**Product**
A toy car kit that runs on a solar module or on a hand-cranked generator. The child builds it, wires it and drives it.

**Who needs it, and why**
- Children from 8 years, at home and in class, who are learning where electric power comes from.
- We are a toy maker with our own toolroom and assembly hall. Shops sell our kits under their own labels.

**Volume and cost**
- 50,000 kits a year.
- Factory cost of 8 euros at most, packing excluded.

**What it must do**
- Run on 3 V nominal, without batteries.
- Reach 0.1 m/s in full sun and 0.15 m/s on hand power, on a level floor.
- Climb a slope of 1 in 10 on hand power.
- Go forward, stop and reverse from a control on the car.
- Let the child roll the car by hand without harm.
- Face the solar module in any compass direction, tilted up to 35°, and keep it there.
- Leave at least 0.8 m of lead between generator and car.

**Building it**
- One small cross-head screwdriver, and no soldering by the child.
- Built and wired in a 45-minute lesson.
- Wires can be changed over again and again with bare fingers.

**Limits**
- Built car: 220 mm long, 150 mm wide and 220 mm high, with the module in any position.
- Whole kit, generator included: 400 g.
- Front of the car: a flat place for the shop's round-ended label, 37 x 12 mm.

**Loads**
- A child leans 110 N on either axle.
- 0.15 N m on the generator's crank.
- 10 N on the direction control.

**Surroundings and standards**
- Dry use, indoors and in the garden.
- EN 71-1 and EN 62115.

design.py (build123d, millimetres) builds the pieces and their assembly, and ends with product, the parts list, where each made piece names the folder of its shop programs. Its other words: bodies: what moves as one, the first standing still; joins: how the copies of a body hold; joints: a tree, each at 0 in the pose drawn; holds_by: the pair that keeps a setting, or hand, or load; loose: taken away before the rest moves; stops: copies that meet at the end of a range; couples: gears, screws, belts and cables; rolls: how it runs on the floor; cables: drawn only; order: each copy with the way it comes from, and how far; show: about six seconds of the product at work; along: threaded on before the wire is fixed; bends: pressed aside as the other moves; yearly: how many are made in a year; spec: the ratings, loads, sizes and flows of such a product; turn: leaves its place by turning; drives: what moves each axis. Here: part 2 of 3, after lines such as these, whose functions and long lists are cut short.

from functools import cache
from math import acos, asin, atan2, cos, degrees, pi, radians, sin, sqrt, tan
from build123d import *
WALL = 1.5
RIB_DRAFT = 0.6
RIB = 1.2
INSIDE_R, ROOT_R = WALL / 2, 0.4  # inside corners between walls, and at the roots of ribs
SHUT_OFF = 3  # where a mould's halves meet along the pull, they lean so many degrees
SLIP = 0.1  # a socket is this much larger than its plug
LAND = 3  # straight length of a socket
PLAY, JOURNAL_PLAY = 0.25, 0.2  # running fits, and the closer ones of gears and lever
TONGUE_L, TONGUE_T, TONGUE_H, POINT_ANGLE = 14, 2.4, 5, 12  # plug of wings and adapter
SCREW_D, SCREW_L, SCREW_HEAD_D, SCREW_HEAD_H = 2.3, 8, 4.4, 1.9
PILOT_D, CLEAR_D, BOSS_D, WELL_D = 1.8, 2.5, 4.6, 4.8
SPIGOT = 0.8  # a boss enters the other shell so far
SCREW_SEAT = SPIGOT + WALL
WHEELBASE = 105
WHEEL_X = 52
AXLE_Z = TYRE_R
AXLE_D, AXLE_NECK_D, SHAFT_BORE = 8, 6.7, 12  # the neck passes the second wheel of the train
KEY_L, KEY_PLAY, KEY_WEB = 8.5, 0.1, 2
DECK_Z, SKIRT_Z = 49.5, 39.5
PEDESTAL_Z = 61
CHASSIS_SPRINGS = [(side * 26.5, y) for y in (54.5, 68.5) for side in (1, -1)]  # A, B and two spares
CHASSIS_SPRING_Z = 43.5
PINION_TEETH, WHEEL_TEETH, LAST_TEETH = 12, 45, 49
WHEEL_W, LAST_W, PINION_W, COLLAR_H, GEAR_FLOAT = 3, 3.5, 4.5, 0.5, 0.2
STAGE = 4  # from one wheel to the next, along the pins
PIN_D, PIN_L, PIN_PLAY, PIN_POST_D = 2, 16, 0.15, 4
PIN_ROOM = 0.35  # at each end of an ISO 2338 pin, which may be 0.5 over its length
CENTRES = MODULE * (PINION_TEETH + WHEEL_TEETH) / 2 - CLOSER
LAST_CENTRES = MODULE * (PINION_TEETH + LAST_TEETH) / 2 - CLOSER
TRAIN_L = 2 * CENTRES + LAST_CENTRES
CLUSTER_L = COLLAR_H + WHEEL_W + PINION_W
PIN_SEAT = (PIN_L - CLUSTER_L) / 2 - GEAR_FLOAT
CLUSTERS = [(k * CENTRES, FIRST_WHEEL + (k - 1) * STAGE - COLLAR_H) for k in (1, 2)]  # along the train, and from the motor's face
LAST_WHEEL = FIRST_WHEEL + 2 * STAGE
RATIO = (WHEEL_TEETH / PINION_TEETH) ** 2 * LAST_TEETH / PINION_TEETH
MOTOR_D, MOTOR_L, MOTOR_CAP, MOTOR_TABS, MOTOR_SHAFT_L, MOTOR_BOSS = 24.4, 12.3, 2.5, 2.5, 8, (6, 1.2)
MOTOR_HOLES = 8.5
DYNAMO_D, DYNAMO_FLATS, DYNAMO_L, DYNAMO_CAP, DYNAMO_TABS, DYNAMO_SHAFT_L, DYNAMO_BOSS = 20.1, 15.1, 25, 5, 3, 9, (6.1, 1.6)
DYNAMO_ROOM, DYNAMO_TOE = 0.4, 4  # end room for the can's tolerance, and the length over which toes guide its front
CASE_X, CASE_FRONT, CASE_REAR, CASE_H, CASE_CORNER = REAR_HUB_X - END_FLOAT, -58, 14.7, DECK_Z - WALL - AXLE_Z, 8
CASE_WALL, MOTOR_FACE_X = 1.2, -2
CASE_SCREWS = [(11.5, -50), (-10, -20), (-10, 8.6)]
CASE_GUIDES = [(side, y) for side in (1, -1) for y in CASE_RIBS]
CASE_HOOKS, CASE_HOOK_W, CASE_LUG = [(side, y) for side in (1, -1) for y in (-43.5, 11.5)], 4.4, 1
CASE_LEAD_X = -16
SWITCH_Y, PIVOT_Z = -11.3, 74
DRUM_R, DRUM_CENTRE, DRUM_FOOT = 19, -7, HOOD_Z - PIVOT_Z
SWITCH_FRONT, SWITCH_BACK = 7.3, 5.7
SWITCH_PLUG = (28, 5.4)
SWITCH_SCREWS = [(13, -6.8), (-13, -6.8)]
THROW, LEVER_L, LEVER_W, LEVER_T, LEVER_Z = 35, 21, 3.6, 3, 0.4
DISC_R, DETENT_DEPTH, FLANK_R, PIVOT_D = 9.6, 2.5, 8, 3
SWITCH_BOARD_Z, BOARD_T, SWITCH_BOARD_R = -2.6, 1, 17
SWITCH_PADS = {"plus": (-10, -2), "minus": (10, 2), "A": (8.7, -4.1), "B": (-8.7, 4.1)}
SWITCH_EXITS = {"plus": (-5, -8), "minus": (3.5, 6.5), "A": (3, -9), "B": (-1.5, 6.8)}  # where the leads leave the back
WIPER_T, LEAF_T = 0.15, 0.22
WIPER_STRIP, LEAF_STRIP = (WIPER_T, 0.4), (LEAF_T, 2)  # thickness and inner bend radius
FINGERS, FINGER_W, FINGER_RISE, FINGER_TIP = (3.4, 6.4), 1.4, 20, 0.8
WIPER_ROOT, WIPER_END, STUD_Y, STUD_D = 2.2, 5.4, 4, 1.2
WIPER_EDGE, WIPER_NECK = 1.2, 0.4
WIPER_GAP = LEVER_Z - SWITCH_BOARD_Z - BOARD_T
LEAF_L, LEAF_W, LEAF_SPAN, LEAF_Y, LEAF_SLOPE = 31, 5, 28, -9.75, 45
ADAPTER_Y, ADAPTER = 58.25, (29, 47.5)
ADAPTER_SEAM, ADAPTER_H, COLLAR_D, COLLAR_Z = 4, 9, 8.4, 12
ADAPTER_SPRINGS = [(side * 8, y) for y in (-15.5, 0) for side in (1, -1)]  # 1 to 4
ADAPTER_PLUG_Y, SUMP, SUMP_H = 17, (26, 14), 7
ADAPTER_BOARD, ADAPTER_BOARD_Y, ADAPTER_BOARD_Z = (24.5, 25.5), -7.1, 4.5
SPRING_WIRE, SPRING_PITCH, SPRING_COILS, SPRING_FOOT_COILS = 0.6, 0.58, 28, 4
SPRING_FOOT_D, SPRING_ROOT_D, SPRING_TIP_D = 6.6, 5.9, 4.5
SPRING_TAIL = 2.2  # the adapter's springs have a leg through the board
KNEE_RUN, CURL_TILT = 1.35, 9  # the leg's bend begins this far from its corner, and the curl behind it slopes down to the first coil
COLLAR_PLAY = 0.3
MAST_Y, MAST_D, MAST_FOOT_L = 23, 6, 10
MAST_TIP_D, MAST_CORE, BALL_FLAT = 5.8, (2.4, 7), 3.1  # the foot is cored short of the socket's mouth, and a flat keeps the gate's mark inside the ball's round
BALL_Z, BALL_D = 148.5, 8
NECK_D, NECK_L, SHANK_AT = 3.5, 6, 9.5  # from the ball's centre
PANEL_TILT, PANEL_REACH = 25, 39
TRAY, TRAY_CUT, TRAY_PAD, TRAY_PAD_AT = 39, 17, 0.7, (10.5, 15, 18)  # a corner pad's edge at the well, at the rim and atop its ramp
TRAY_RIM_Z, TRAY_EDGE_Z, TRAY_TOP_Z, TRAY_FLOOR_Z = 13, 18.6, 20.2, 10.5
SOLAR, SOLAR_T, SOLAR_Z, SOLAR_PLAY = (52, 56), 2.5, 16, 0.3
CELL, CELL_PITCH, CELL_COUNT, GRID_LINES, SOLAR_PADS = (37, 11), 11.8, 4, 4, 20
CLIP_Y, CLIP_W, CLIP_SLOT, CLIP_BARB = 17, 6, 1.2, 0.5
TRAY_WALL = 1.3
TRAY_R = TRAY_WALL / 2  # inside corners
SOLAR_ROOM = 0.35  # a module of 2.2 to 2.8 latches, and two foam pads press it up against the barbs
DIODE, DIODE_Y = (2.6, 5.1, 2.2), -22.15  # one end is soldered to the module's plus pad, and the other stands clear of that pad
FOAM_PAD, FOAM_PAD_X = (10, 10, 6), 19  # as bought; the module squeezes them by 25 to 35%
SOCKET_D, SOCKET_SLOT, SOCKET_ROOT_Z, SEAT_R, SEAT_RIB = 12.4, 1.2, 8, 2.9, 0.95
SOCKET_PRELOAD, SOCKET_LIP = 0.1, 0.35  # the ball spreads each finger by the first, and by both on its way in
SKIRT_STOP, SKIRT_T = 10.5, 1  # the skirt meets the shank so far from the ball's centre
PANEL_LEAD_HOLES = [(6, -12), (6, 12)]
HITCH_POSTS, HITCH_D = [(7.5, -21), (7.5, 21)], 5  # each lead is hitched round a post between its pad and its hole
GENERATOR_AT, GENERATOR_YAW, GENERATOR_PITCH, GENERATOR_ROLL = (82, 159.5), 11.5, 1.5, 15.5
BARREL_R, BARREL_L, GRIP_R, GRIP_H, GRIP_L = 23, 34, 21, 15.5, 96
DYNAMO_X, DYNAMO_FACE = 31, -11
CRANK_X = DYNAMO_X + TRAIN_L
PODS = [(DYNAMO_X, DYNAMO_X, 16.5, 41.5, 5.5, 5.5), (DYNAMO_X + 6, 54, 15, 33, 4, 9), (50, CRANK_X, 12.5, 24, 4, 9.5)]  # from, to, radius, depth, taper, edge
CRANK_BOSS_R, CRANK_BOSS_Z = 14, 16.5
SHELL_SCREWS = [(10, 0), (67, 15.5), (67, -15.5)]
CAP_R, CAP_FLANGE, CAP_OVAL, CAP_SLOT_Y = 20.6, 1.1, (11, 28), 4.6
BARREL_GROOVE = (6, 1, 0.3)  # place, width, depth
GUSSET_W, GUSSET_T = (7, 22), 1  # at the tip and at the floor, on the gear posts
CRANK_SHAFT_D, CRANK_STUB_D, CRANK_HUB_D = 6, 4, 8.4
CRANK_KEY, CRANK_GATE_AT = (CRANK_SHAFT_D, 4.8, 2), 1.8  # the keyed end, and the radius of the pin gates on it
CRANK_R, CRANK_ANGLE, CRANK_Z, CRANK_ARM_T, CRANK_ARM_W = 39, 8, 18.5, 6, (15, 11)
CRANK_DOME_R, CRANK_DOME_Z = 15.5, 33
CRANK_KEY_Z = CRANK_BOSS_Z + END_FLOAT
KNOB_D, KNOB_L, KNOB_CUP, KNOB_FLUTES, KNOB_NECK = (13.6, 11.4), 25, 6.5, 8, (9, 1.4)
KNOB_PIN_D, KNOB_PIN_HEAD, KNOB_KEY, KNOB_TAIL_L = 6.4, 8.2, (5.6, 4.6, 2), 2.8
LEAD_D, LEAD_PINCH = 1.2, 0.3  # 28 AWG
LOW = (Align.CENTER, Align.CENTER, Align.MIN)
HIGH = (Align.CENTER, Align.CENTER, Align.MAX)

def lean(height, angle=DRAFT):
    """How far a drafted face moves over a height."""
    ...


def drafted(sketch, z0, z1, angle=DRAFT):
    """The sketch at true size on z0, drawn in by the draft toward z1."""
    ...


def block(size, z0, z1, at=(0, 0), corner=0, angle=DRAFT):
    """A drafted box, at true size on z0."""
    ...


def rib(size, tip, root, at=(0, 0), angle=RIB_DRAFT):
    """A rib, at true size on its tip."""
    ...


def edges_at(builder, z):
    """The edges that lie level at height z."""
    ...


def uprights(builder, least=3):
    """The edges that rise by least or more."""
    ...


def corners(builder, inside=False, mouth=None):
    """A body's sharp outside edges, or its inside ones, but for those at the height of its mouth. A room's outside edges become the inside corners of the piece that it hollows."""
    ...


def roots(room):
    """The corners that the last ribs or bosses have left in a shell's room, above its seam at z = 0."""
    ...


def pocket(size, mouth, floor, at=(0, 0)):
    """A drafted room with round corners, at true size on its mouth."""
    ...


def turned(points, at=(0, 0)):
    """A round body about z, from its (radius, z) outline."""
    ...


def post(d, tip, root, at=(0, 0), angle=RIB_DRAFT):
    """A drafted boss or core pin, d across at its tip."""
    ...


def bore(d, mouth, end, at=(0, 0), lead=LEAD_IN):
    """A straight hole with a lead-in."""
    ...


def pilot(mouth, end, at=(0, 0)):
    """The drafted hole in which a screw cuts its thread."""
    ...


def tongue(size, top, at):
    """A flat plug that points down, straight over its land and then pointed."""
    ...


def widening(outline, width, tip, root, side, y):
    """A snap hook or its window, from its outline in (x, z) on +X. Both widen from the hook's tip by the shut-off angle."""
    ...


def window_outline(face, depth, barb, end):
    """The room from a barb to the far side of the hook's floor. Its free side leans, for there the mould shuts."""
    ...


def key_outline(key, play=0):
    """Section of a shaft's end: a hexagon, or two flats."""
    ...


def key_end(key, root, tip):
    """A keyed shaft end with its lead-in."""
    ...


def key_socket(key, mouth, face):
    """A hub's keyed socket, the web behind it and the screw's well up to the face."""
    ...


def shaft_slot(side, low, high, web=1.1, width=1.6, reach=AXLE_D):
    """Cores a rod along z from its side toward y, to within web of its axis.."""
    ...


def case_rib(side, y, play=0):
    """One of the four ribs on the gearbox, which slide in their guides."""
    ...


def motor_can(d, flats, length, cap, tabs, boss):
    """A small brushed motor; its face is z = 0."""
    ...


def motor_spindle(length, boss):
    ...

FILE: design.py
def make_drive_motor():
    with BuildPart() as motor:
        add(motor_can(MOTOR_D, MOTOR_D + 2, MOTOR_L, MOTOR_CAP, MOTOR_TABS, MOTOR_BOSS))
        with GridLocations(2 * MOTOR_HOLES, 0, 2, 1):
            Cylinder(1, 6, mode=Mode.SUBTRACT)
    return motor.part


def make_drive_motor_shaft():
    return motor_spindle(MOTOR_SHAFT_L, MOTOR_BOSS)


def make_dynamo():
    return motor_can(DYNAMO_D, DYNAMO_FLATS, DYNAMO_L, DYNAMO_CAP, DYNAMO_TABS, DYNAMO_BOSS)


def make_dynamo_shaft():
    return motor_spindle(DYNAMO_SHAFT_L, DYNAMO_BOSS)


def make_gear_pin():
    with BuildPart() as pin:
        Cylinder(PIN_D / 2, PIN_L, align=LOW)
        chamfer(pin.edges().filter_by(GeomType.CIRCLE), 0.2)
    return pin.part


def make_screw():
    r, head = SCREW_D / 2, SCREW_HEAD_D / 2
    with BuildPart() as screw:
        add(turned([(0, -SCREW_L), (0.25, -SCREW_L), (r, 1.8 - SCREW_L), (r, 0), (head, 0), (head, 1.1), (head - 0.75, SCREW_HEAD_H), (0, SCREW_HEAD_H)]))
        with Locations((0, 0, SCREW_HEAD_H)):
            Box(2.3, 0.5, 2, mode=Mode.SUBTRACT)
            Box(0.5, 2.3, 2, mode=Mode.SUBTRACT)
    return screw.part


def screw_well(at, side, depth):
    """The room for a screw in the shell that holds its head; the seam is z = 0 and that shell lies toward side."""
    steps = [(0, 0), (BOSS_D / 2 + 0.1, 0), (BOSS_D / 2 + 0.1, SPIGOT), (CLEAR_D / 2, SPIGOT), (CLEAR_D / 2, SCREW_SEAT), (WELL_D / 2, SCREW_SEAT), (WELL_D / 2 + lean(depth, RIB_DRAFT), depth), (0, depth)]
    return turned([(r, side * z) for r, z in steps], at)


def lying(d, x0, x1, y):
    """A round seat along x, half in each shell of the gearbox."""
    return post(d, x0, x1, angle=0).rotate(Axis.Y, 90).translate((0, y, 0))


def case_body(inset=0):
    """The lower half of the gearbox as a solid."""
    with BuildPart() as body:
        add(block((2 * (CASE_X - inset), CASE_REAR - CASE_FRONT - 2 * inset), 0, inset - CASE_H, (0, (CASE_FRONT + CASE_REAR) / 2)))
        fillet(body.edges().filter_by(Axis.X).group_by(Axis.Z)[0], CASE_CORNER - inset)
        fillet([e for e in body.edges() if e.center().Z < -0.1 and abs(e.center().X) > CASE_X - 3], 2 - inset)
    return body.part


def case_half(boss_d, ribs):
    """What both halves of the gearbox share, drawn below the seam. Its inside is."""
    floor, motor_y = -CASE_H, -TRAIN_L
    with BuildPart() as room:
        add(case_body(CASE_WALL))
        for x in (MOTOR_FACE_X + RIB / 2 + 0.15, MOTOR_FACE_X - 3, MOTOR_FACE_X - 7.5):  # wall at the motor's face, and two cradles
            add(rib((RIB, MOTOR_D + 5), 0, floor, (x, motor_y - 0.5)), mode=Mode.SUBTRACT)
        add(rib((1, 20), -MOTOR_D / 20 - 0.05, floor, (MOTOR_FACE_X - MOTOR_L - 0.65, motor_y)), mode=Mode.SUBTRACT)  # backs the motor, and keys it by its tabs
        for along, low in CLUSTERS:
            for face, way in ((MOTOR_FACE_X + low - GEAR_FLOAT, -1), (MOTOR_FACE_X + low + CLUSTER_L + GEAR_FLOAT, 1)):
                length = PIN_SEAT + PIN_ROOM + 0.9 if CASE_X - face > PIN_SEAT + 4 else CASE_X - face  # a seat near the wall joins it
                add(rib((length, PIN_POST_D - 0.4), 0, floor, (face + way * length / 2, motor_y + along)), mode=Mode.SUBTRACT)
        for side in (1, -1):
            add(rib((2, AXLE_D + 3), 0, floor, (side * (CASE_X - WALL), 0)), mode=Mode.SUBTRACT)
        for at in CASE_SCREWS:
            add(post(boss_d, 0, floor, at), mode=Mode.SUBTRACT)
    with BuildPart() as half:
        add(case_body())
        for guide in ribs:
            add(guide)
        add(room.part, mode=Mode.SUBTRACT)
        add(lying(MOTOR_D + 0.04, MOTOR_FACE_X - MOTOR_L, MOTOR_FACE_X - 1, motor_y), mode=Mode.SUBTRACT)
        add(lying(MOTOR_BOSS[0] + 0.1, MOTOR_FACE_X - MOTOR_L - 2, MOTOR_FACE_X + 2, motor_y), mode=Mode.SUBTRACT)
        for along, low in CLUSTERS:
            start = MOTOR_FACE_X + low - GEAR_FLOAT - PIN_SEAT
            add(lying(PIN_D + 0.02, start - PIN_ROOM, start + PIN_L + PIN_ROOM, motor_y + along), mode=Mode.SUBTRACT)
        add(lying(AXLE_D + JOURNAL_PLAY, -CASE_X - 1, CASE_X + 1, 0), mode=Mode.SUBTRACT)
        with Locations((CASE_LEAD_X, CASE_FRONT, 0)):  # the halves pinch the leads, and so relieve the motor's tabs
            Box(2 * LEAD_D + 0.6, 4 * WALL, LEAD_D - LEAD_PINCH, mode=Mode.SUBTRACT)
    return half.part


def make_gear_case():
    with BuildPart() as case:
        add(case_half(WELL_D + 2 * RIB, []))
        for at in CASE_SCREWS:
            add(screw_well(at, -1, CASE_H + 1), mode=Mode.SUBTRACT)
    return case.part


def make_gear_lid():
    with BuildPart() as lid:
        ribs = [case_rib(side, y).mirror(Plane.XY) for side, y in CASE_GUIDES]
        lugs = [block((2 * CASE_LUG, CASE_HOOK_W + 1), 0, -2.4, (side * CASE_X, y), angle=20) for side, y in CASE_HOOKS]  # for the chassis's hooks
        add(case_half(BOSS_D, ribs + lugs))
        mirror(about=Plane.XY, mode=Mode.REPLACE)
        for at in CASE_SCREWS:
            add(post(BOSS_D - 0.2, -SPIGOT, 0, at, 7))
            add(pilot(-SPIGOT, SHAFT_BORE - SPIGOT, at), mode=Mode.SUBTRACT)
    return lid.part


# ---------------------------------------------------------------- switch


def drum_outline(inset=0):
    with BuildSketch() as drum:
        with Locations((0, DRUM_CENTRE)):
            Circle(DRUM_R - inset)
            split(bisect_by=Plane.XZ.offset(-DRUM_CENTRE), keep=Keep.BOTTOM)
            Rectangle(2 * (DRUM_R - inset), DRUM_CENTRE - DRUM_FOOT - inset, align=(Align.CENTER, Align.MAX))
        fillet(drum.vertices().group_by(Axis.Y)[0], 2.5 - inset)
    return drum.sketch


def drum_body(depth, inset=0):
    """One shell of the switch as a solid; depth has the sign of its side."""
    with BuildPart() as body:
        add(drafted(drum_outline(inset), 0, depth - inset * depth / abs(depth)))
        fillet(body.faces().sort_by(Axis.Z)[-1 if depth > 0 else 0].edges(), 2 - inset)
    return body.part


SWITCH_PLUG_END, PLUG_POINT = DECK_Z - TONGUE_H - PIVOT_Z, TONGUE_H - LAND
LEVER_TOP = LEVER_Z + LEVER_T + 0.05  # the wipers press the lever against a boss at this height


def lever_slot():
    """Its ends are the lever's stops."""
    corner = (LEVER_W / 2 + lean(LEVER_TOP, RIB_DRAFT)) / sin(radians(THROW))
    with BuildSketch() as slot:
        Polygon((0, -corner), (lean(16 + corner, THROW), 16), (-lean(16 + corner, THROW), 16), align=None)
        split(bisect_by=Plane.XZ.offset(-PIVOT_D - 1), keep=Keep.BOTTOM)
    return drafted(slot.sketch, 0, LEVER_TOP + PLAY, RIB_DRAFT)


def make_switch_case():
    board = SWITCH_BOARD_Z + BOARD_T
    plug_l = DRUM_FOOT - SWITCH_PLUG_END
    with BuildPart() as case:
        add(drum_body(SWITCH_FRONT))
        # the plug goes through the cover into the chassis, and is pointed on all four sides
        add(block((SWITCH_PLUG[0], plug_l + 1), 0, SWITCH_PLUG[1], (0, DRUM_FOOT + (1 - plug_l) / 2), angle=RIB_DRAFT))
        chamfer([e for e in case.edges().filter_by(Axis.X) if e.center().Y < SWITCH_PLUG_END + 1], lean(PLUG_POINT, POINT_ANGLE), PLUG_POINT, reference=case.faces().sort_by(Axis.Y)[0])
        for x in (-1, 1):
            add(block((2, 2), 0, SWITCH_PLUG[1], angle=0).rotate(Axis.Z, 45).translate((x * (SWITCH_PLUG[0] / 2 + 0.2), SWITCH_PLUG_END - 0.2, 0)), mode=Mode.SUBTRACT)
        add(drum_body(SWITCH_FRONT, WALL), mode=Mode.SUBTRACT)
        for x in (-1, 1):
            add(pocket((SWITCH_PLUG[0] / 2 - WALL - RIB / 2, plug_l - PLUG_POINT - 0.2), 0, SWITCH_PLUG[1] - WALL, (x * (SWITCH_PLUG[0] / 2 - WALL + RIB / 2) / 2, DRUM_FOOT - (plug_l - PLUG_POINT - 0.2) / 2)), mode=Mode.SUBTRACT)
        add([post(PIVOT_D + 3.4, LEVER_TOP, SWITCH_FRONT - 1), *[post(BOSS_D, board, SWITCH_FRONT - 1, at) for at in SWITCH_SCREWS]])
        fillet(case.edges(Select.NEW), ROOT_R)
        add(bore(PIVOT_D + JOURNAL_PLAY, LEVER_TOP, LEVER_TOP + LAND), mode=Mode.SUBTRACT)
        for x, y in SWITCH_SCREWS:
            side = x / abs(x)  # each end of the detent leaf rocks and slides freely on the ledge of a cored seat
            add(rib((3, 3.4), board, 1, (side * (LEAF_SPAN + 3) / 2, LEAF_Y + 0.3)))
            add(rib((4, 4.4), 0, SWITCH_FRONT - WALL, (side * (LEAF_SPAN + 4) / 2, LEAF_Y - 0.3)))
            add(rib((4, 0.9), board + LEAF_W + 0.2, board, (side * (LEAF_L / 2 + 0.2 - 2), LEAF_Y + 0.45)), mode=Mode.SUBTRACT)
            add(rib((1.8, RIB), SWITCH_FRONT - WALL, board, (side * (LEAF_SPAN / 2 + 2.2), LEAF_Y - 1.65)), mode=Mode.SUBTRACT)
            add(pilot(board, SWITCH_FRONT - WALL, (x, y)), mode=Mode.SUBTRACT)
        add(lever_slot(), mode=Mode.SUBTRACT)
    return case.part


def make_switch_back():
    with BuildPart() as room:
        add(drum_body(-SWITCH_BACK, WALL))
        for at in SWITCH_SCREWS:
            add(post(WELL_D + 2 * RIB, SWITCH_BOARD_Z, -SWITCH_BACK, at), mode=Mode.SUBTRACT)
        add(post(PIVOT_D + 3.4, SWITCH_BOARD_Z, -SWITCH_BACK), mode=Mode.SUBTRACT)
        for net, pad in SWITCH_PADS.items():  # a rib pinches each lead against the board, and so relieves its solder joint
            way = Vector(SWITCH_EXITS[net]) - Vector(pad)
            with Locations(Location(Vector(pad) + way * 0.5, degrees(atan2(way.Y, way.X)))):
                add(rib((RIB, 3), SWITCH_BOARD_Z - LEAD_D + LEAD_PINCH, -SWITCH_BACK), mode=Mode.SUBTRACT)
    with BuildPart() as back:
        add(drum_body(-SWITCH_BACK))
        add(room.part, mode=Mode.SUBTRACT)
        add(bore(PIVOT_D + JOURNAL_PLAY, SWITCH_BOARD_Z, WALL - SWITCH_BACK - 0.3), mode=Mode.SUBTRACT)
        for at in SWITCH_SCREWS:
            add(post(CLEAR_D, 0, -SWITCH_BACK, at, 0), mode=Mode.SUBTRACT)
            add(post(WELL_D, SWITCH_BOARD_Z - RIB, -SWITCH_BACK, at), mode=Mode.SUBTRACT)
        for at in SWITCH_EXITS.values():
            add(bore(LEAD_D + 0.4, -SWITCH_BACK, SWITCH_BOARD_Z, at), mode=Mode.SUBTRACT)
    return back.part


STUDS = [tuple(Vector(x, STUD_Y).rotate(Axis.Z, turn))[:2] for x in FINGERS for turn in (0, 180)]
# The flanks of the three notches meet in crests, so the lever rests nowhere between its places
NOTCH_ROOT, NOTCH_CREST = Vector(DISC_R - DETENT_DEPTH, 0), Vector(DISC_R, 0).rotate(Axis.Z, THROW / 2)
FLANK_CHORD = NOTCH_CREST - NOTCH_ROOT
FLANK_CENTRE = NOTCH_ROOT + FLANK_CHORD / 2 + FLANK_CHORD.normalized().rotate(Axis.Z, 90) * sqrt(FLANK_R ** 2 - FLANK_CHORD.length ** 2 / 4)


def detent_notch():
    """One notch of the lever's disc, on +X."""
    with BuildSketch() as notch:
        with BuildLine():
            RadiusArc(NOTCH_ROOT, NOTCH_CREST, -FLANK_R)
            Polyline(NOTCH_CREST, NOTCH_CREST * 1.1, (DISC_R + 1, 0), NOTCH_ROOT)
        make_face()
        mirror(about=Plane.XZ)
    return notch.sketch


def make_switch_lever(staked=True):
    """Drawn upright. Four studs are staked over the wipers. All but the blade is."""
    under, head = LEVER_Z - WIPER_T, (1.5 * STUD_D, 0.5)
    with BuildPart() as lever:
        with BuildSketch(Plane.XY.offset(LEVER_Z)) as plate:
            Circle(DISC_R)
            Rectangle(LEVER_W, LEVER_L, align=(Align.CENTER, Align.MIN))
            fillet(plate.vertices().group_by(Axis.Y)[-1], 0.6)
            with PolarLocations(0, 3, -90 - THROW, 3 * THROW):
                add(detent_notch(), mode=Mode.SUBTRACT)
        extrude(amount=LEVER_T)
        r, low, high = PIVOT_D / 2, SWITCH_BOARD_Z - 1.5, LEVER_Z + LEVER_T + 2.8
        add(turned([(0, low), (r - 0.3, low), (r, low + 0.3), (r, SWITCH_BOARD_Z + BOARD_T + GEAR_FLOAT), (r + 0.6, SWITCH_BOARD_Z + BOARD_T + GEAR_FLOAT), (r + 0.6, LEVER_Z),
                    (r, LEVER_Z), (r, high - 0.3), (r - 0.3, high), (0, high)]))
        for at in STUDS:
            add(post(STUD_D, LEVER_Z, under - (0 if staked else head[1] * (head[0] / STUD_D) ** 2), at, 0))
            if staked:
                add(post(head[0], under, under - head[1], at, 0))
    return lever.part


def bent_strip(strip, start, path):
    """The side view of a strip. It starts along +u, with its face at start and its metal to the left; path is lengths and (angle,) bends."""
    half, middle = strip[0] / 2, mid_radius(strip)
    at, heading, edges = Vector(start[0], start[1] + half), 0, []
    for step in path:
        way = Vector(1, 0).rotate(Axis.Z, heading)
        if isinstance(step, tuple):
            centre = at + way.rotate(Axis.Z, 90 if step[0] > 0 else -90) * middle
            spots = [centre + (at - centre).rotate(Axis.Z, step[0] * share) for share in (0.5, 1)]
            edges.append((heading, step[0], [at, *spots]))
            at, heading = spots[1], heading + step[0]
        else:
            edges.append((heading, 0, [at, at + way * step]))
            at += way * step
    sides = []
    for side in (1, -1):
        for heading, bend, spots in edges:
            moved = [p + Vector(0, side * half).rotate(Axis.Z, heading + bend * k / (len(spots) - 1)) for k, p in enumerate(spots)]
            sides.append(Edge.make_three_point_arc(*moved) if bend else Edge.make_line(*moved))
    count = len(edges)
    return Face(Wire([*sides, Edge.make_line(sides[0] @ 0, sides[count] @ 0), Edge.make_line(sides[count - 1] @ 1, sides[-1] @ 1)]))


def mid_radius(strip):
    return strip[1] + strip[0] / 2


def sag(strip, angle):
    """How far a bend of the strip's middle line rises."""
    return mid_radius(strip) * (1 - cos(radians(angle)))


def run(strip, angle):
    """How far a bend of the strip's middle line goes on."""
    return mid_radius(strip) * sin(radians(angle))


FINGER_L = (WIPER_GAP - WIPER_T - 2 * sag(WIPER_STRIP, FINGER_RISE)) / sin(radians(FINGER_RISE))
CONTACT_Y = WIPER_ROOT - 2 * run(WIPER_STRIP, FINGER_RISE) - FINGER_L * cos(radians(FINGER_RISE))
NOSE_SEAT = FLANK_CENTRE.X + sqrt((FLANK_R + sum(LEAF_STRIP)) ** 2 - FLANK_CENTRE.Y ** 2) - sum(LEAF_STRIP)  # from the pivot to the leaf's nose in a notch
LEAF_RISE = -NOSE_SEAT - LEAF_Y - LEAF_T
LEAF_FLANK = (LEAF_RISE - 2 * sag(LEAF_STRIP, LEAF_SLOPE)) / sin(radians(LEAF_SLOPE))
LEAF_FLAT = LEAF_L / 2 - 2 * run(LEAF_STRIP, LEAF_SLOPE) - LEAF_FLANK * cos(radians(LEAF_SLOPE))


def wiper_outline(end):
    """The wiper from above, with its two fingers reaching to end."""
    with BuildSketch() as outline:
        with Locations((sum(FINGERS) / 2, WIPER_END)):
            Rectangle(FINGERS[1] - FINGERS[0] + 2 * WIPER_EDGE, WIPER_END - WIPER_ROOT - WIPER_NECK, align=(Align.CENTER, Align.MAX))
        for x in FINGERS:
            with Locations((x, STUD_Y)):
                Rectangle(FINGER_W, STUD_Y - end, align=(Align.CENTER, Align.MAX))
                Circle(STUD_D / 2 + 0.05, mode=Mode.SUBTRACT)
    return outline.sketch


def make_wiper():
    """Lies under z = 0."""
    side = bent_strip(WIPER_STRIP, (-WIPER_END, 0), [WIPER_END - WIPER_ROOT, (FINGER_RISE,), FINGER_L, (-2 * FINGER_RISE,), FINGER_TIP])
    with BuildPart() as wiper:
        extrude(Plane((0, 0, 0), x_dir=(0, -1, 0), z_dir=(1, 0, 0)) * side, DISC_R, dir=(1, 0, 0))
        extrude(wiper_outline(-DISC_R), -2 * WIPER_GAP, mode=Mode.INTERSECT)
    return wiper.part


def make_detent_leaf():
    """A leaf with a nose in its middle, which drops into the lever's notches.."""
    with BuildPart() as leaf:
        extrude(bent_strip(LEAF_STRIP, (-LEAF_L / 2, 0), [LEAF_FLAT, (LEAF_SLOPE,), LEAF_FLANK, (-2 * LEAF_SLOPE,), LEAF_FLANK, (LEAF_SLOPE,), LEAF_FLAT]), LEAF_W, dir=(0, 0, 1))
    return leaf.part


PAD_HOLE_D = 1
SWITCH_BOARD_FOOT = DRUM_FOOT + DRUM_R - SWITCH_BOARD_R


def make_switch_board():
    with BuildPart() as board:
        with BuildSketch():
            with Locations((0, DRUM_CENTRE)):
                Circle(SWITCH_BOARD_R)
            split(bisect_by=Plane.XZ.offset(-SWITCH_BOARD_FOOT), keep=Keep.BOTTOM)
            Circle(PIVOT_D / 2 + 0.2, mode=Mode.SUBTRACT)
            with Locations(*SWITCH_SCREWS):
                Circle(CLEAR_D / 2, mode=Mode.SUBTRACT)
            with Locations(*SWITCH_PADS.values()):
                Circle(PAD_HOLE_D / 2, mode=Mode.SUBTRACT)
        extrude(amount=BOARD_T)
    return board.part


# ---------------------------------------------------------------- adapter and terminals

SPRING_FOOT_H = SPRING_WIRE + (SPRING_FOOT_COILS - 1) * SPRING_PITCH
ADAPTER_SPRING_Z = ADAPTER_BOARD_Z + BOARD_T


def coil_radius(k):
    """Middle radius of coil k: a wide foot, a step, then a cone."""
    if k < SPRING_FOOT_COILS:
        return (SPRING_FOOT_D - SPRING_WIRE) / 2
    share = (k - SPRING_FOOT_COILS) / (SPRING_COILS - SPRING_FOOT_COILS - 1)
    return (SPRING_ROOT_D + share * (SPRING_TIP_D - SPRING_ROOT_D) - SPRING_WIRE) / 2


def make_spring_terminal():
    with BuildPart() as spring:
        with BuildSketch(Plane.XZ):
            spots = [(coil_radius(k), SPRING_WIRE / 2 + k * SPRING_PITCH) for k in range(SPRING_COILS)]
            with Locations(*spots):
                Circle(SPRING_WIRE / 2)
            Polygon(*[(r + 0.15, z) for r, z in spots], *[(r - 0.15, z) for r, z in reversed(spots)], align=None)  # the coils lie closed
        revolve(axis=Axis.Z)
    return spring.part


# The leg of an adapter's spring stands on the axis, bends over clear of the hole's rim, and curls out and down into the first coil
CURL_REACH = coil_radius(0) / cos(radians(CURL_TILT))
CURL_R = (CURL_REACH ** 2 - KNEE_RUN ** 2) / (2 * CURL_REACH)
CURL_FROM = -degrees(atan2(CURL_R, KNEE_RUN))
CURL_WAY = Vector(1, 0).rotate(Axis.Z, CURL_FROM).rotate(Axis.Y, CURL_TILT)
KNEE_CORNER = Vector(0, 0, SPRING_WIRE / 2 + CURL_REACH * sin(radians(CURL_TILT)))


def make_adapter_spring():
    """A spring terminal with a leg, which passes the board and is soldered under it."""
    knee, curl = KNEE_CORNER - Vector(0, 0, KNEE_RUN), KNEE_CORNER + CURL_WAY * KNEE_RUN
    with BuildPart() as spring:
        with BuildLine() as leg:
            Line((0, 0, -SPRING_TAIL), knee)
            TangentArc(knee, curl, tangent=(0, 0, 1))
            TangentArc(curl, (coil_radius(0), 0, SPRING_WIRE / 2), tangent=CURL_WAY)
        with BuildSketch(Plane.XY.offset(-SPRING_TAIL)):
            Circle(SPRING_WIRE / 2 - 0.01)
        sweep(path=leg.wire())
        add(make_spring_terminal())
    return spring.part


def adapter_plan(inset=0):
    return [side - 2 * inset for side in ADAPTER]


def make_adapter_cover():
    roof, shoulder = ADAPTER_H - WALL, ADAPTER_SPRING_Z + SPRING_FOOT_H + SLIP
    with BuildPart() as cover:
        add(block(ADAPTER, ADAPTER_SEAM, ADAPTER_H, corner=2))
        fillet(cover.faces().sort_by(Axis.Z)[-1].edges(), 0.8)
        add(pocket(adapter_plan(WALL), ADAPTER_SEAM, roof), mode=Mode.SUBTRACT)
        for at in ADAPTER_SPRINGS:  # each collar centres a spring while its leg is soldered, and the shoulder holds its foot down
            add(post(COLLAR_D - 0.2, COLLAR_Z, ADAPTER_H, at, 6))
            foot, root = (SPRING_FOOT_D + COLLAR_PLAY) / 2, (SPRING_ROOT_D + COLLAR_PLAY) / 2
            add(turned([(0, roof), (foot + 0.3, roof), (foot, roof + 0.3), (foot, shoulder), (root, shoulder), (root - lean(COLLAR_Z - shoulder), COLLAR_Z), (0, COLLAR_Z)], at), mode=Mode.SUBTRACT)
        add(post(BOSS_D, WALL - SUMP_H, roof))
        fillet(edges_at(cover, roof).sort_by_distance((0, 0, roof))[0], ROOT_R)
        add(pilot(WALL - SUMP_H, roof), mode=Mode.SUBTRACT)
    return cover.part

def make_adapter_base():
    with BuildPart() as base:
        add(block(ADAPTER, ADAPTER_SEAM, 0, corner=2))
        add(block(SUMP, 0, -SUMP_H, corner=2))
        add(block(adapter_plan(WALL), ADAPTER_SEAM, WALL, corner=0.6), mode=Mode.SUBTRACT)
        add(block([side - 2 * WALL for side in SUMP], WALL, WALL - SUMP_H, corner=0.6), mode=Mode.SUBTRACT)
        for x, y in ADAPTER_SPRINGS:  # a hollow post under each spring, with room for its soldered leg
            floor = WALL if y else WALL - SUMP_H
            add(post(BOSS_D + 0.2, ADAPTER_BOARD_Z, floor - 0.5, (x, y)))
            add(post(BOSS_D - 2, floor, ADAPTER_BOARD_Z, (x, y)), mode=Mode.SUBTRACT)
        for side in (1, -1):
            add(tongue((TONGUE_L, TONGUE_T), 0, (0, side * ADAPTER_PLUG_Y)))
            for x in (-9, 9):  # lugs that locate the cover
                add(rib((RIB, 2), ADAPTER_SEAM + 1.5, 1, (x, side * (ADAPTER[1] / 2 - WALL - 1.15))))
                add(rib((RIB, 2), ADAPTER_SEAM - 0.2, 1, (x, side * (ADAPTER[1] / 2 - WALL - 0.5))))
        add(post(CLEAR_D, 0, -SUMP_H, angle=0), mode=Mode.SUBTRACT)
    return base.part


def make_adapter_board():
    with BuildPart() as board:
        with BuildSketch():
            with Locations((0, ADAPTER_BOARD_Y)):
                Rectangle(*ADAPTER_BOARD)
            Circle(BOSS_D / 2 + 0.3, mode=Mode.SUBTRACT)
            with Locations(*ADAPTER_SPRINGS):
                Circle(PAD_HOLE_D / 2, mode=Mode.SUBTRACT)
        extrude(amount=BOARD_T)
    return board.part


# ---------------------------------------------------------------- mast and panel


def mast_core():
    return post(MAST_CORE[0], MAST_CORE[1] - MAST_FOOT_L, -MAST_FOOT_L)


def make_mast():
    """The mouth of its socket is at z = 0."""
    ball, r = BALL_Z - PEDESTAL_Z, MAST_D / 2
    throat = sqrt(BALL_D ** 2 - NECK_D ** 2) / 2
    with BuildPart() as mast:
        tip = MAST_TIP_D / 2
        add(turned([(0, -MAST_FOOT_L), (tip - 0.3, -MAST_FOOT_L), (tip, 0.4 - MAST_FOOT_L), (r, 0), (r, ball - SHANK_AT),
                    (NECK_D / 2, ball - NECK_L), (NECK_D / 2, ball - throat + 0.5), (0, ball - throat + 0.5)]))
        with Locations((0, 0, ball)):
            Sphere(BALL_D / 2)
        split(bisect_by=Plane.XY.offset(ball + BALL_FLAT), keep=Keep.BOTTOM)
        add(mast_core(), mode=Mode.SUBTRACT)
        add(shaft_slot(1, ball - 2, ball + 2, -1.8, 1.6), mode=Mode.SUBTRACT)  # the ball is cored from behind, and the rod is solid
    return mast.part


def tray_plate(half, lift, wall=0):
    """The tray's octagon with its sloping frame, as a solid."""
    with BuildPart() as plate:
        for z, inset in ((TRAY_RIM_Z, wall), (TRAY_EDGE_Z + lift, wall + 0.2), (TRAY_TOP_Z + lift, wall + 6)):
            a, b = half - inset, half - TRAY_CUT + (TRAY - half) * 0.6 - inset * 0.4
            with BuildSketch(Plane.XY.offset(z)):
                Polygon((a, -b), (a, b), (b, a), (-b, a), (-a, b), (-a, -b), (-b, -a), (b, -a), align=None)
        loft(ruled=True)
    return plate.part


WELL = [side + 2 * SOLAR_PLAY for side in SOLAR]
CLIP_X, CLIP_BARB_Z = SOLAR[0] / 2 + 0.1, SOLAR_Z + SOLAR_T
CLIPS = [(side, y) for side in (1, -1) for y in (CLIP_Y, -CLIP_Y)]


def tray_pockets():
    """The frame is hollow from below, on each of its four sides."""
    with BuildPart() as pockets:
        add(tray_plate(TRAY - TRAY_PAD, -TRAY_WALL, TRAY_WALL))
        add(rib([side + 2 * TRAY_WALL for side in WELL], TRAY_RIM_Z, TRAY_TOP_Z), mode=Mode.SUBTRACT)
        with GridLocations(WELL[0] + 5, WELL[1] + 5, 2, 2):
            add(rib((5, 5), TRAY_RIM_Z, TRAY_TOP_Z), mode=Mode.SUBTRACT)
        fillet(corners(pockets, mouth=TRAY_RIM_Z), TRAY_R)
    return pockets.part


def tray_well():
    """The module's room. Crossed ribs lie under the module, and take a push on it down to the ball"""
    floor, bed = TRAY_FLOOR_Z + TRAY_WALL, SOLAR_Z - SOLAR_ROOM
    with BuildPart() as well:
        add(rib(WELL, floor, TRAY_TOP_Z + 2))
        with PolarLocations(0, 2, 45, 180):
            add(rib((sum(WELL), SEAT_RIB), bed, floor), mode=Mode.SUBTRACT)
        for at in HITCH_POSTS:
            add(post(HITCH_D, bed, floor, at), mode=Mode.SUBTRACT)
        fillet(edges_at(well, floor) + uprights(well, TRAY_TOP_Z - floor), TRAY_R)
    return well.part


def tray_clip(side, y):
    """Stands on the well's wall, and snaps over the module."""
    root, nose, back = TRAY_FLOOR_Z + 0.5, CLIP_X - 0.1 - CLIP_BARB, CLIP_X + RIB - 0.05
    with BuildSketch() as outline:
        Polygon((CLIP_X, root), (back + lean(TRAY_TOP_Z - root, RIB_DRAFT), root), (back, TRAY_TOP_Z), (CLIP_X + 0.2, TRAY_TOP_Z),
                (nose, CLIP_BARB_Z + 0.4), (nose, CLIP_BARB_Z), (CLIP_X, CLIP_BARB_Z), align=None)
    return widening(outline.sketch, CLIP_W, TRAY_TOP_Z, TRAY_FLOOR_Z - 1, side, y)


def clip_slot(side, y):
    """Frees a clip from the well's wall."""
    return rib((RIB + 2 * CLIP_SLOT, CLIP_W + 2 * CLIP_SLOT), TRAY_RIM_Z, TRAY_TOP_Z + 2, (side * (CLIP_X + RIB / 2), y), SHUT_OFF)


def clip_window(side, y):
    """The room under a clip's barb, through the tray's floor."""
    return widening(window_outline(CLIP_X, 1.8, CLIP_BARB_Z, TRAY_FLOOR_Z - 1), CLIP_W, TRAY_TOP_Z, TRAY_FLOOR_Z - 1, side, y)


SOCKET_R = BALL_D / 2 - SOCKET_PRELOAD
LIP_Z = -sqrt(SOCKET_R ** 2 - (SOCKET_R - SOCKET_LIP) ** 2)
SOCKET_TIP_Z = LIP_Z - 0.8


def socket_slots():
    """Two slots on the diagonals part the fingers; between the fingers they end on the ball, and leave a crossed seat for it."""
    with BuildPart() as seat:
        add(post(2 * SEAT_R, 0, TRAY_FLOOR_Z, angle=SHUT_OFF))
        Sphere(BALL_D / 2, rotation=(90, 0, 0), mode=Mode.SUBTRACT)
    with BuildPart() as slots:
        with PolarLocations(0, 2, 45, 180):
            add(rib((SOCKET_D + 1, SOCKET_SLOT), SOCKET_ROOT_Z, SOCKET_TIP_Z - 1, angle=SHUT_OFF))
        add(seat.part, mode=Mode.SUBTRACT)
    return slots.part


def socket_bore():
    """The ball's room. It is open through the tray's floor, so no lip is an undercut."""
    top, mouth = TRAY_FLOOR_Z + TRAY_WALL + 1, SOCKET_R - SOCKET_LIP
    with BuildPart() as room:
        with BuildSketch(Plane.XZ):
            with BuildLine():
                RadiusArc((SOCKET_R, 0), (mouth, LIP_Z), SOCKET_R)
                Polyline((mouth, LIP_Z), (mouth + LIP_Z - SOCKET_TIP_Z, SOCKET_TIP_Z), (0, SOCKET_TIP_Z), (0, top), (SOCKET_R + lean(top), top), (SOCKET_R, 0))
            make_face()
        revolve(axis=Axis.Z)
    return room.part.rotate(Axis.Z, 45)


def tilt_skirt():
    """Stops the tilt on the mast's shank, before the neck can lever on the fingers.."""
    reach, r = radians(PANEL_REACH), MAST_D / 2 + 0.02
    inner, outer = ((along * sin(reach) + r * cos(reach), r * sin(reach) - along * cos(reach)) for along in (SKIRT_STOP - 0.5, SKIRT_STOP))
    root, wall = TRAY_FLOOR_Z + 0.5, inner[0] + SKIRT_T
    return turned([inner, outer, (wall, outer[1]), (wall + lean(root - outer[1]), root), (inner[0] - lean(root - inner[1]), root)])


def make_panel_tray():
    floor, bed = TRAY_FLOOR_Z + TRAY_WALL, SOLAR_Z - SOLAR_ROOM
    with BuildSketch() as waist:
        side = list(zip((SOLAR[0] / 2 - 1, TRAY - TRAY_PAD - 0.3, TRAY + 0.4), TRAY_PAD_AT))
        Polygon((0, 0), *[(x, -y) for x, y in side], *reversed(side), align=None)
    with BuildPart() as pads:  # the four corners stand a little proud, and ramp down to the sides
        add(tray_plate(TRAY, 0.6))
        with PolarLocations(0, 4):
            add(drafted(waist.sketch, TRAY_TOP_Z + 2, TRAY_RIM_Z - 1), mode=Mode.SUBTRACT)
    with BuildPart() as tray:
        add(tray_plate(TRAY - TRAY_PAD, 0))
        add(pads.part)
        add(block([side + 2 * TRAY_WALL for side in WELL], TRAY_RIM_Z, TRAY_FLOOR_Z, corner=1))
        add(tray_pockets(), mode=Mode.SUBTRACT)
        add(tray_well(), mode=Mode.SUBTRACT)
        for at in HITCH_POSTS:
            add(post(HITCH_D - 2, floor, bed, at), mode=Mode.SUBTRACT)
        for side, y in CLIPS:
            add(clip_slot(side, y), mode=Mode.SUBTRACT)
            add(tray_clip(side, y))
            add(clip_window(side, y), mode=Mode.SUBTRACT)
        # ball socket: four sprung fingers, drawn as moulded
        add([post(SOCKET_D, SOCKET_TIP_Z, TRAY_FLOOR_Z + 0.5), tilt_skirt()])
        fillet(tray.edges(Select.NEW), TRAY_R)
        add(socket_bore(), mode=Mode.SUBTRACT)
        with PolarLocations(0, 2, 45, 180):  # the crossed ribs reach down to the ball
            add(rib((BALL_D + 1, SEAT_RIB), bed, BALL_D / 4))
        add(socket_slots(), mode=Mode.SUBTRACT)
        for at in PANEL_LEAD_HOLES:
            add(post(LEAD_D + 0.6, TRAY_FLOOR_Z, floor, at, 0), mode=Mode.SUBTRACT)
    return tray.part


def make_foam_pad():
    """Drawn squeezed, between the tray's floor and the module."""
    with BuildPart() as pad:
        Box(*FOAM_PAD[:2], SOLAR_Z - TRAY_FLOOR_Z - TRAY_WALL, align=LOW)
    return pad.part


def solar_face(lines):
    """The cells on the module's face, or the silver lines on them."""
    with BuildSketch() as face:
        with GridLocations(0, CELL_PITCH, 1, CELL_COUNT):
            if not lines:
                Rectangle(*CELL)
            with GridLocations(0, CELL[1] / GRID_LINES, 1, GRID_LINES):
                Rectangle(CELL[0], 0.35, mode=Mode.ADD if lines else Mode.SUBTRACT)
    return Pos(0, 0, SOLAR_T) * face.sketch


def make_solar_module():
    with BuildPart() as module:
        Box(*SOLAR, SOLAR_T, align=LOW)
        fillet(module.edges().filter_by(Axis.Z), 0.8)
        with BuildSketch(Plane.XY.offset(SOLAR_T)):
            with GridLocations(0, CELL_PITCH, 1, CELL_COUNT):
                Rectangle(*CELL)
        extrude(amount=-0.3, mode=Mode.SUBTRACT)
        with GridLocations(0, 2 * SOLAR_PADS, 1, 2):
            Cylinder(2.5, 0.1, align=LOW, mode=Mode.SUBTRACT)
    return module.part


def make_solar_cells():
    with BuildPart() as cells:
        extrude(solar_face(lines=False), -0.3)
    return cells.part


def make_solar_conductors():
    with BuildPart() as conductors:
        extrude(solar_face(lines=True), -0.3)
        with GridLocations(0, 2 * SOLAR_PADS, 1, 2):
            Cylinder(2.5, 0.1, align=LOW)  # solder pads on the back
    return conductors.part


def make_diode():
    """Hangs under the module, whose back is z = 0."""
    with BuildPart() as diode:
        Box(*DIODE, align=HIGH)
    return diode.part


# ---------------------------------------------------------------- generator


def half_turned(section):
    """The half above the seam of a body that is round about X."""
    with BuildPart() as half:
        revolve(section, Axis.X, 180)
    return half.part


def grip_body(inset=0):
    """The oval grip with its round head."""
    r, head = GRIP_R - inset, GRIP_L - GRIP_R
    with BuildSketch() as section:
        with BuildLine():
            Polyline((head, r), (14, r - 0.2), (9, r - 3), (9, 0), (head + r, 0))
            RadiusArc((head + r, 0), (head, r), -r)
        make_face()
    return scale(half_turned(section.sketch), (1, 1, (GRIP_H - inset) / r), about=(0, 0, 0), mode=Mode.PRIVATE)


def cap_rim(play=0):
    """The cap's flange in (x, radius); the shells have a groove of this shape."""
    return [(1.4 - play, CAP_R + play), (1.8 - play, CAP_R + CAP_FLANGE + play), (2.6 + play, CAP_R + CAP_FLANGE + play), (3 + play, CAP_R + play)]


def barrel_body(inset=0):
    """The round barrel at the foot of the grip; with an inset, its room and the seat of the cap."""
    r = BARREL_R - inset
    with BuildSketch() as section:
        with BuildLine():
            if inset:
                Polyline((BARREL_L - inset, 13 - inset), (BARREL_L - inset + 0.5, 0), (-1, 0), (-1, CAP_R + 0.1), *cap_rim(0.1), (4.2, CAP_R + 0.1), (4.6, r), (10, r))
            else:
                Polyline((BARREL_L, 13), (BARREL_L + 0.5, 0), (-0.3, 0), (0.2, CAP_R + 0.9))
                RadiusArc((0.2, CAP_R + 0.9), (1.8, r), 1.7)
                at, width, depth = BARREL_GROOVE
                Polyline((1.8, r), (at - width / 2, r), (at, r - depth), (at + width / 2, r), (10, r))
            ThreePointArc((10, r), (22 - inset / 3, r - 2), (BARREL_L - inset, 13 - inset))
        make_face()
    return half_turned(section.sketch)


def pod_body(start, end, r, depth, taper, edge, inset=0):
    """A pod on the motor's side, drawn above the seam."""
    with BuildSketch() as plan:
        with Locations(((start + end) / 2, 0)):
            SlotCenterToCenter(end - start, 2 * (r - inset)) if end > start else Circle(r - inset)
    with BuildPart() as pod:
        add(drafted(plan.sketch, 0, depth - inset, taper))
        fillet(pod.faces().sort_by(Axis.Z)[-1].edges(), edge - inset)
    return pod.part


def crank_boss(inset=0):
    with BuildPart() as boss:
        add(post(2 * (CRANK_BOSS_R - inset), CRANK_BOSS_Z - inset, 0, (CRANK_X, 0), 3))
        fillet(boss.faces().sort_by(Axis.Z)[-1].edges(), 2 - inset)
    return boss.part


def shell_body(motor_side, inset=0):
    """One shell of the generator as a solid, drawn above the seam. Outside, its pods, grip and barrel blend into each other."""
    with BuildPart() as pods:
        add([pod_body(*pod, inset) for pod in PODS] if motor_side else crank_boss(inset))
        if motor_side and not inset:
            fillet(corners(pods, inside=True), INSIDE_R)
    with BuildPart() as body:
        add(grip_body(inset))
        add(barrel_body(inset))
        add(pods.part)
        if not inset:
            fillet([e for e in corners(body, inside=True) if e.center().X > sum(BARREL_GROOVE)], INSIDE_R)
    return body.part


CRANK_FOOT = DYNAMO_FACE + LAST_WHEEL - STAGE - COLLAR_H - GEAR_FLOAT
CRANK_NECK = DYNAMO_FACE + LAST_WHEEL + LAST_W + COLLAR_H + GEAR_FLOAT
CAP_KEY, CAP_GATE_Y = 2.4, CAP_R + 0.05


def gusset(x, tip, floor):
    """Braces a gear's post across the train, the way that the teeth push it.."""
    narrow, wide = (w / 2 for w in GUSSET_W)
    with BuildPart() as web:
        with BuildSketch(Plane.YZ.offset(x)):
            Polygon((-narrow, tip), (narrow, tip), (wide, floor), (-wide, floor), align=None)
        extrude(amount=GUSSET_T, both=True)
        add(rib((GUSSET_T, 3 * wide), tip, floor, (x, 0)), mode=Mode.INTERSECT)
    return web.part


def make_motor_shell():
    """Built above the seam, then mirrored. Its inside is."""
    depth, can_end = PODS[0][3], DYNAMO_L - DYNAMO_FACE
    with BuildPart() as room:
        add(shell_body(True, WALL))
        add([post(BOSS_D, 0, depth, at) for at in SHELL_SCREWS], mode=Mode.SUBTRACT)
        fillet(roots(room), INSIDE_R)
        braces = [post(CRANK_STUB_D + 3, -CRANK_FOOT, depth, (CRANK_X, 0))]
        for (along, low), span in zip(CLUSTERS, (CENTRES, LAST_CENTRES)):  # each post has a gusset, and a web to the next
            x, tip = DYNAMO_X + along, GEAR_FLOAT - DYNAMO_FACE - low
            braces += [post(PIN_POST_D, tip, depth, (x, 0)), gusset(x, tip + COLLAR_H, PODS[1][3]), rib((span, GUSSET_T), tip + COLLAR_H, PODS[1][3], (x + span / 2, 0))]
        add(braces, mode=Mode.SUBTRACT)
        fillet([e for e in roots(room) if e.center().Z > -DYNAMO_FACE], ROOT_R)
        for side in (1, -1):  # ribs that hold the dynamo by its sides, its flats and its end
            add(rib((RIB, 8), 2 - DYNAMO_FACE + 9, depth, (DYNAMO_X, side * (DYNAMO_D / 2 + 4 + 0.15))), mode=Mode.SUBTRACT)
            fillet(roots(room), ROOT_R)
            for y in (-4, 4):
                add(rib((8, RIB), 2 - DYNAMO_FACE + 9, depth, (DYNAMO_X + side * (DYNAMO_FLATS / 2 + 4 + 0.15), y)), mode=Mode.SUBTRACT)
                if side < 0:  # on the other side they run into a gusset
                    fillet(roots(room), ROOT_R)
                add(rib((8, RIB + 0.3), can_end, depth, (DYNAMO_X + side * (DYNAMO_FLATS / 2 + 1.5), y)), mode=Mode.SUBTRACT)
        add(rib((3, CAP_KEY), CAP_R - 0.4, depth, (3, 0)), mode=Mode.SUBTRACT)
    with BuildPart() as shell:
        add(shell_body(True))
        add(post(9, depth + 0.5, depth - 0.5, (DYNAMO_X, 0), 20))
        add(room.part, mode=Mode.SUBTRACT)
        for along, low in CLUSTERS:
            tip = GEAR_FLOAT - DYNAMO_FACE - low
            add(bore(PIN_D + 0.02, tip, tip + PIN_SEAT + PIN_ROOM, (DYNAMO_X + along, 0), 0.2), mode=Mode.SUBTRACT)
        add(bore(CRANK_STUB_D + JOURNAL_PLAY, -CRANK_FOOT, LAND - CRANK_FOOT, (CRANK_X, 0)), mode=Mode.SUBTRACT)
        add(post(CRANK_STUB_D - 0.4, PODS[2][3] - WALL, LAND - CRANK_FOOT, (CRANK_X, 0)), mode=Mode.SUBTRACT)
        for x, y in SHELL_SCREWS:
            add(post(BOSS_D - 0.2, -SPIGOT, 0, (x, y), 7))
            add(pilot(-SPIGOT, SCREW_L if y else BARREL_R - 3, (x, y)), mode=Mode.SUBTRACT)
        mirror(about=Plane.XY, mode=Mode.REPLACE)
    return shell.part


def make_crank_shell():
    flat, flank, face = DYNAMO_X - (DYNAMO_FLATS + SLIP) / 2, (DYNAMO_D + SLIP) / 2, DYNAMO_FACE + DYNAMO_ROOM
    hold_down = [web for side in (1, -1) for web in (((15, RIB), (flat + 3.5, side * 6)), ((RIB, flank + 2.5 - 6), (DYNAMO_X, side * (flank + 2.5 + 6) / 2)))]
    with BuildPart() as room:
        add(shell_body(False, WALL))
        add([rib(size, face, BARREL_R, at) for size, at in hold_down], mode=Mode.SUBTRACT)
        fillet(roots(room), INSIDE_R)
        posts = [post(PIN_POST_D, DYNAMO_FACE + low + CLUSTER_L + GEAR_FLOAT, BARREL_R, (DYNAMO_X + along, 0)) for along, low in CLUSTERS]
        wells = [post(WELL_D + 2 * RIB, 0, BARREL_R, at) for at in SHELL_SCREWS]
        add([*posts, post(CRANK_SHAFT_D + 3.4, CRANK_NECK, BARREL_R, (CRANK_X, 0)), wells[0]], mode=Mode.SUBTRACT)
        fillet(roots(room), INSIDE_R)
        add(wells[1:], mode=Mode.SUBTRACT)  # these two run into the wall
    with BuildPart() as shell:
        add(shell_body(False))
        add(room.part, mode=Mode.SUBTRACT)
        for size, at in hold_down:
            add(rib(size, face, 1, at))
        for side in (1, -1):  # toes on these ribs guide the dynamo's front by a flat and both flanks, and keep its pinion in mesh
            add(rib((3.8, GUSSET_T), DYNAMO_FACE - DYNAMO_TOE, face, (flat - 1.9, side * 6)))
            add(rib((GUSSET_T, 2.4), DYNAMO_FACE - DYNAMO_TOE, face, (DYNAMO_X, side * (flank + 1.2))))
        for along, low in CLUSTERS:
            tip = DYNAMO_FACE + low + CLUSTER_L + GEAR_FLOAT
            add(bore(PIN_D + 0.02, tip, tip + PIN_SEAT + PIN_ROOM, (DYNAMO_X + along, 0), 0.2), mode=Mode.SUBTRACT)
        r = (CRANK_SHAFT_D + JOURNAL_PLAY) / 2
        add(turned([(0, CRANK_NECK), (r + 0.4, CRANK_NECK), (r + 0.15, CRANK_NECK + 0.3), (r, CRANK_BOSS_Z - 2.5), (r, CRANK_BOSS_Z), (0, CRANK_BOSS_Z)], (CRANK_X, 0)), mode=Mode.SUBTRACT)
        for at in SHELL_SCREWS:
            add(screw_well(at, 1, BARREL_R + 1), mode=Mode.SUBTRACT)
    return shell.part


def cap_notch():
    """Takes the motor shell's key.."""
    return block((3, CAP_KEY + 0.3), 1.35, 4, (CAP_R + 1, 0), angle=0)


def make_end_cap():
    """z runs into the grip, x toward the motor's side."""
    rim = [(r, x) for x, r in cap_rim()]
    with BuildPart() as cap:
        add(turned([(0, 0), (CAP_R - 0.4, 0), (CAP_R, 0.4), *rim, (CAP_R - WALL, rim[-1][1]), (CAP_R - WALL - 0.2, WALL), (0, WALL)]))
        with BuildSketch() as oval:  # a raised oval, with a bar along it
            SlotOverall(CAP_OVAL[1], CAP_OVAL[0] + 4)
        add(drafted(oval.sketch, 0, -0.6, 20))
        add(block((11, 4.4), -0.6, -2.2, (4, 0), 0.8, 10))
        with Locations((0, CAP_SLOT_Y, 0)):  # passes the tether, which is hitched round the first screw boss
            Box(2 * LEAD_D + 0.4, LEAD_D + 0.2, 10, mode=Mode.SUBTRACT)
        add(cap_notch(), mode=Mode.SUBTRACT)
        with Locations((0, CAP_GATE_Y, 0)):  # a flat on the flange leaves the shells' groove free for the gate's mark
            Box(2 * CAP_R, 2 * CAP_FLANGE, 10, align=(Align.CENTER, Align.MIN, Align.CENTER), mode=Mode.SUBTRACT)
    return cap.part


def crank_body(inset=0):
    """The crank as a solid; its arm points along X."""
    r, top = CRANK_DOME_R - inset, CRANK_DOME_Z - inset
    with BuildSketch() as arm:
        wide, narrow = (w / 2 - inset for w in CRANK_ARM_W)
        Polygon((0, -wide), (CRANK_R, -narrow), (CRANK_R, narrow), (0, wide), align=None)
        with Locations((CRANK_R, 0)):
            Circle(narrow)
    with BuildPart() as body:
        with BuildSketch(Plane.XZ):
            with BuildLine():
                Polyline((0, top), (0, CRANK_Z), (r, CRANK_Z), (r - 0.2, CRANK_Z + 4))
                Spline((r - 0.2, CRANK_Z + 4), (r - 4.2 + inset / 3, top - 2.6 + inset / 5), (0, top), tangents=((-0.05, 1), (-1, 0)))
            make_face()
        revolve(axis=Axis.Z)
        add(drafted(arm.sketch, CRANK_Z, CRANK_Z + CRANK_ARM_T - inset))
    return body.part


def make_crank():
    top, hub_boss = CRANK_Z + CRANK_ARM_T, post(CRANK_HUB_D, CRANK_KEY_Z, CRANK_DOME_Z - 1.2)
    with BuildPart() as room:
        add(crank_body(WALL))
        add(rib((CRANK_R - 6, RIB), CRANK_Z + 0.5, CRANK_DOME_Z, (CRANK_R / 2, 0)), mode=Mode.SUBTRACT)
        with PolarLocations(CRANK_DOME_R / 2, 3, 90, 270):  # with the arm's rib, a cross in the dome
            add(rib((CRANK_DOME_R, GUSSET_T), top, CRANK_DOME_Z), mode=Mode.SUBTRACT)
        add([hub_boss, post(CRANK_ARM_W[1] - 2, CRANK_Z, top, (CRANK_R, 0))], mode=Mode.SUBTRACT)
        fillet(corners(room, mouth=CRANK_Z), ROOT_R)
    with BuildPart() as crank:
        add(crank_body())
        fillet(corners(crank, inside=True), INSIDE_R)
        add(hub_boss)
        add(room.part, mode=Mode.SUBTRACT)
        add(key_socket(CRANK_KEY, CRANK_KEY_Z, CRANK_DOME_Z + 1), mode=Mode.SUBTRACT)
        with Locations((CRANK_R, 0)):  # flats keep the knob's pin from turning
            add(drafted(key_outline(KNOB_KEY, KEY_PLAY), top, top - KNOB_TAIL_L, RIB_DRAFT), mode=Mode.SUBTRACT)
        add(post(CLEAR_D, top, CRANK_Z, (CRANK_R, 0), 0), mode=Mode.SUBTRACT)
        add(post(WELL_D, CRANK_Z + SCREW_HEAD_H, CRANK_Z, (CRANK_R, 0)), mode=Mode.SUBTRACT)
    return crank.part


def make_knob():
    with BuildPart() as knob:
        add(turned([(0, 0), (KNOB_NECK[0] / 2, 0), (KNOB_D[0] / 2, KNOB_NECK[1]), (KNOB_D[1] / 2, KNOB_L), (0, KNOB_L)]))
        fillet(knob.faces().sort_by(Axis.Z)[-1].edges(), 0.6)
        taper = degrees(atan2(KNOB_D[0] - KNOB_D[1], 2 * KNOB_L))
        with PolarLocations(KNOB_D[0] / 2 + 0.6, KNOB_FLUTES, 180 / KNOB_FLUTES):
            with Locations(Rot(0, -taper + 1.4, 0) * Pos(0, 0, KNOB_NECK[1] + 1)):
                Cylinder(1.2, KNOB_L, align=LOW, mode=Mode.SUBTRACT)
        add(post(KNOB_PIN_D + PLAY, 0, KNOB_L), mode=Mode.SUBTRACT)
        add(post(KNOB_PIN_HEAD + 0.4, KNOB_L - KNOB_CUP, KNOB_L), mode=Mode.SUBTRACT)
    return knob.part


KNOB_PIN_L = KNOB_L - KNOB_CUP + 2 * GEAR_FLOAT


def make_knob_pin():
    """Its shoulder, at z = 0, stands on the crank, and a screw draws its flatted tail down.."""
    r, head = KNOB_PIN_D / 2, KNOB_PIN_HEAD / 2
    with BuildPart() as pin:
        add(turned([(0, 0), (r, 0), (r + lean(KNOB_PIN_L, RIB_DRAFT), KNOB_PIN_L), (head, KNOB_PIN_L), (head - 0.1, KNOB_PIN_L + WALL), (0, KNOB_PIN_L + WALL)]))
        add(key_end(KNOB_KEY, 0, -KNOB_TAIL_L))
        add(pilot(-KNOB_TAIL_L, SCREW_L - KNOB_TAIL_L), mode=Mode.SUBTRACT)
        add(post(r, SCREW_L - KNOB_TAIL_L + WALL, KNOB_PIN_L + WALL), mode=Mode.SUBTRACT)
    return pin.part


# ---------------------------------------------------------------- places

ACROSS = Plane.YZ.location  # z along the car's x, x along its y
GEARBOX = Pos(0, WHEELBASE, AXLE_Z)
CAR_TRAIN = GEARBOX * Pos(MOTOR_FACE_X, -TRAIN_L, 0) * ACROSS  # on the motor's face
SWITCH = Pos(0, SWITCH_Y, PIVOT_Z) * Plane.XZ.location
LEVER = SWITCH * Rot(0, 0, THROW)
ADAPTER_AT = Pos(0, ADAPTER_Y, PEDESTAL_Z)
PANEL = Pos(0, MAST_Y, BALL_Z) * Rot(0, PANEL_TILT, 0)
GENERATOR = (Pos(*GENERATOR_AT, BARREL_R + lean(10, GENERATOR_PITCH)) * Rot(0, 0, GENERATOR_YAW) * Rot(-GENERATOR_PITCH, 0, 0) * Rot(0, GENERATOR_ROLL, 0)
             * Plane((0, 0, 0), x_dir=(0, 1, 0), z_dir=(-1, 0, 0)).location)
CRANK_TRAIN = GENERATOR * Pos(DYNAMO_X, 0, DYNAMO_FACE)
CRANK = GENERATOR * Pos(CRANK_X, 0, 0) * Rot(0, 0, -90 - CRANK_ANGLE)
KNOB = CRANK * Pos(CRANK_R, 0, CRANK_Z + CRANK_ARM_T)
TRAINS = [CAR_TRAIN, CRANK_TRAIN]
WHEELS = [Pos(side * WHEEL_X, y, AXLE_Z) * Rot(0, 0, 90 - side * 90) * ACROSS for y in (0, WHEELBASE) for side in (1, -1)]
TERMINALS = [*[Pos(x, y, CHASSIS_SPRING_Z) for x, y in CHASSIS_SPRINGS], *[ADAPTER_AT * Pos(x, y, ADAPTER_SPRING_Z) for x, y in ADAPTER_SPRINGS]]
FLIP = Rot(180, 0, 0)
# The crank and its gear are turned together; each wheel before them follows by its ratio
CRANK_TURN = -90 - CRANK_ANGLE
GEAR_TURNS = [[0, 0, 0], [-CRANK_TURN * RATIO, CRANK_TURN * RATIO * PINION_TEETH / WHEEL_TEETH, -CRANK_TURN * LAST_TEETH / PINION_TEETH]]
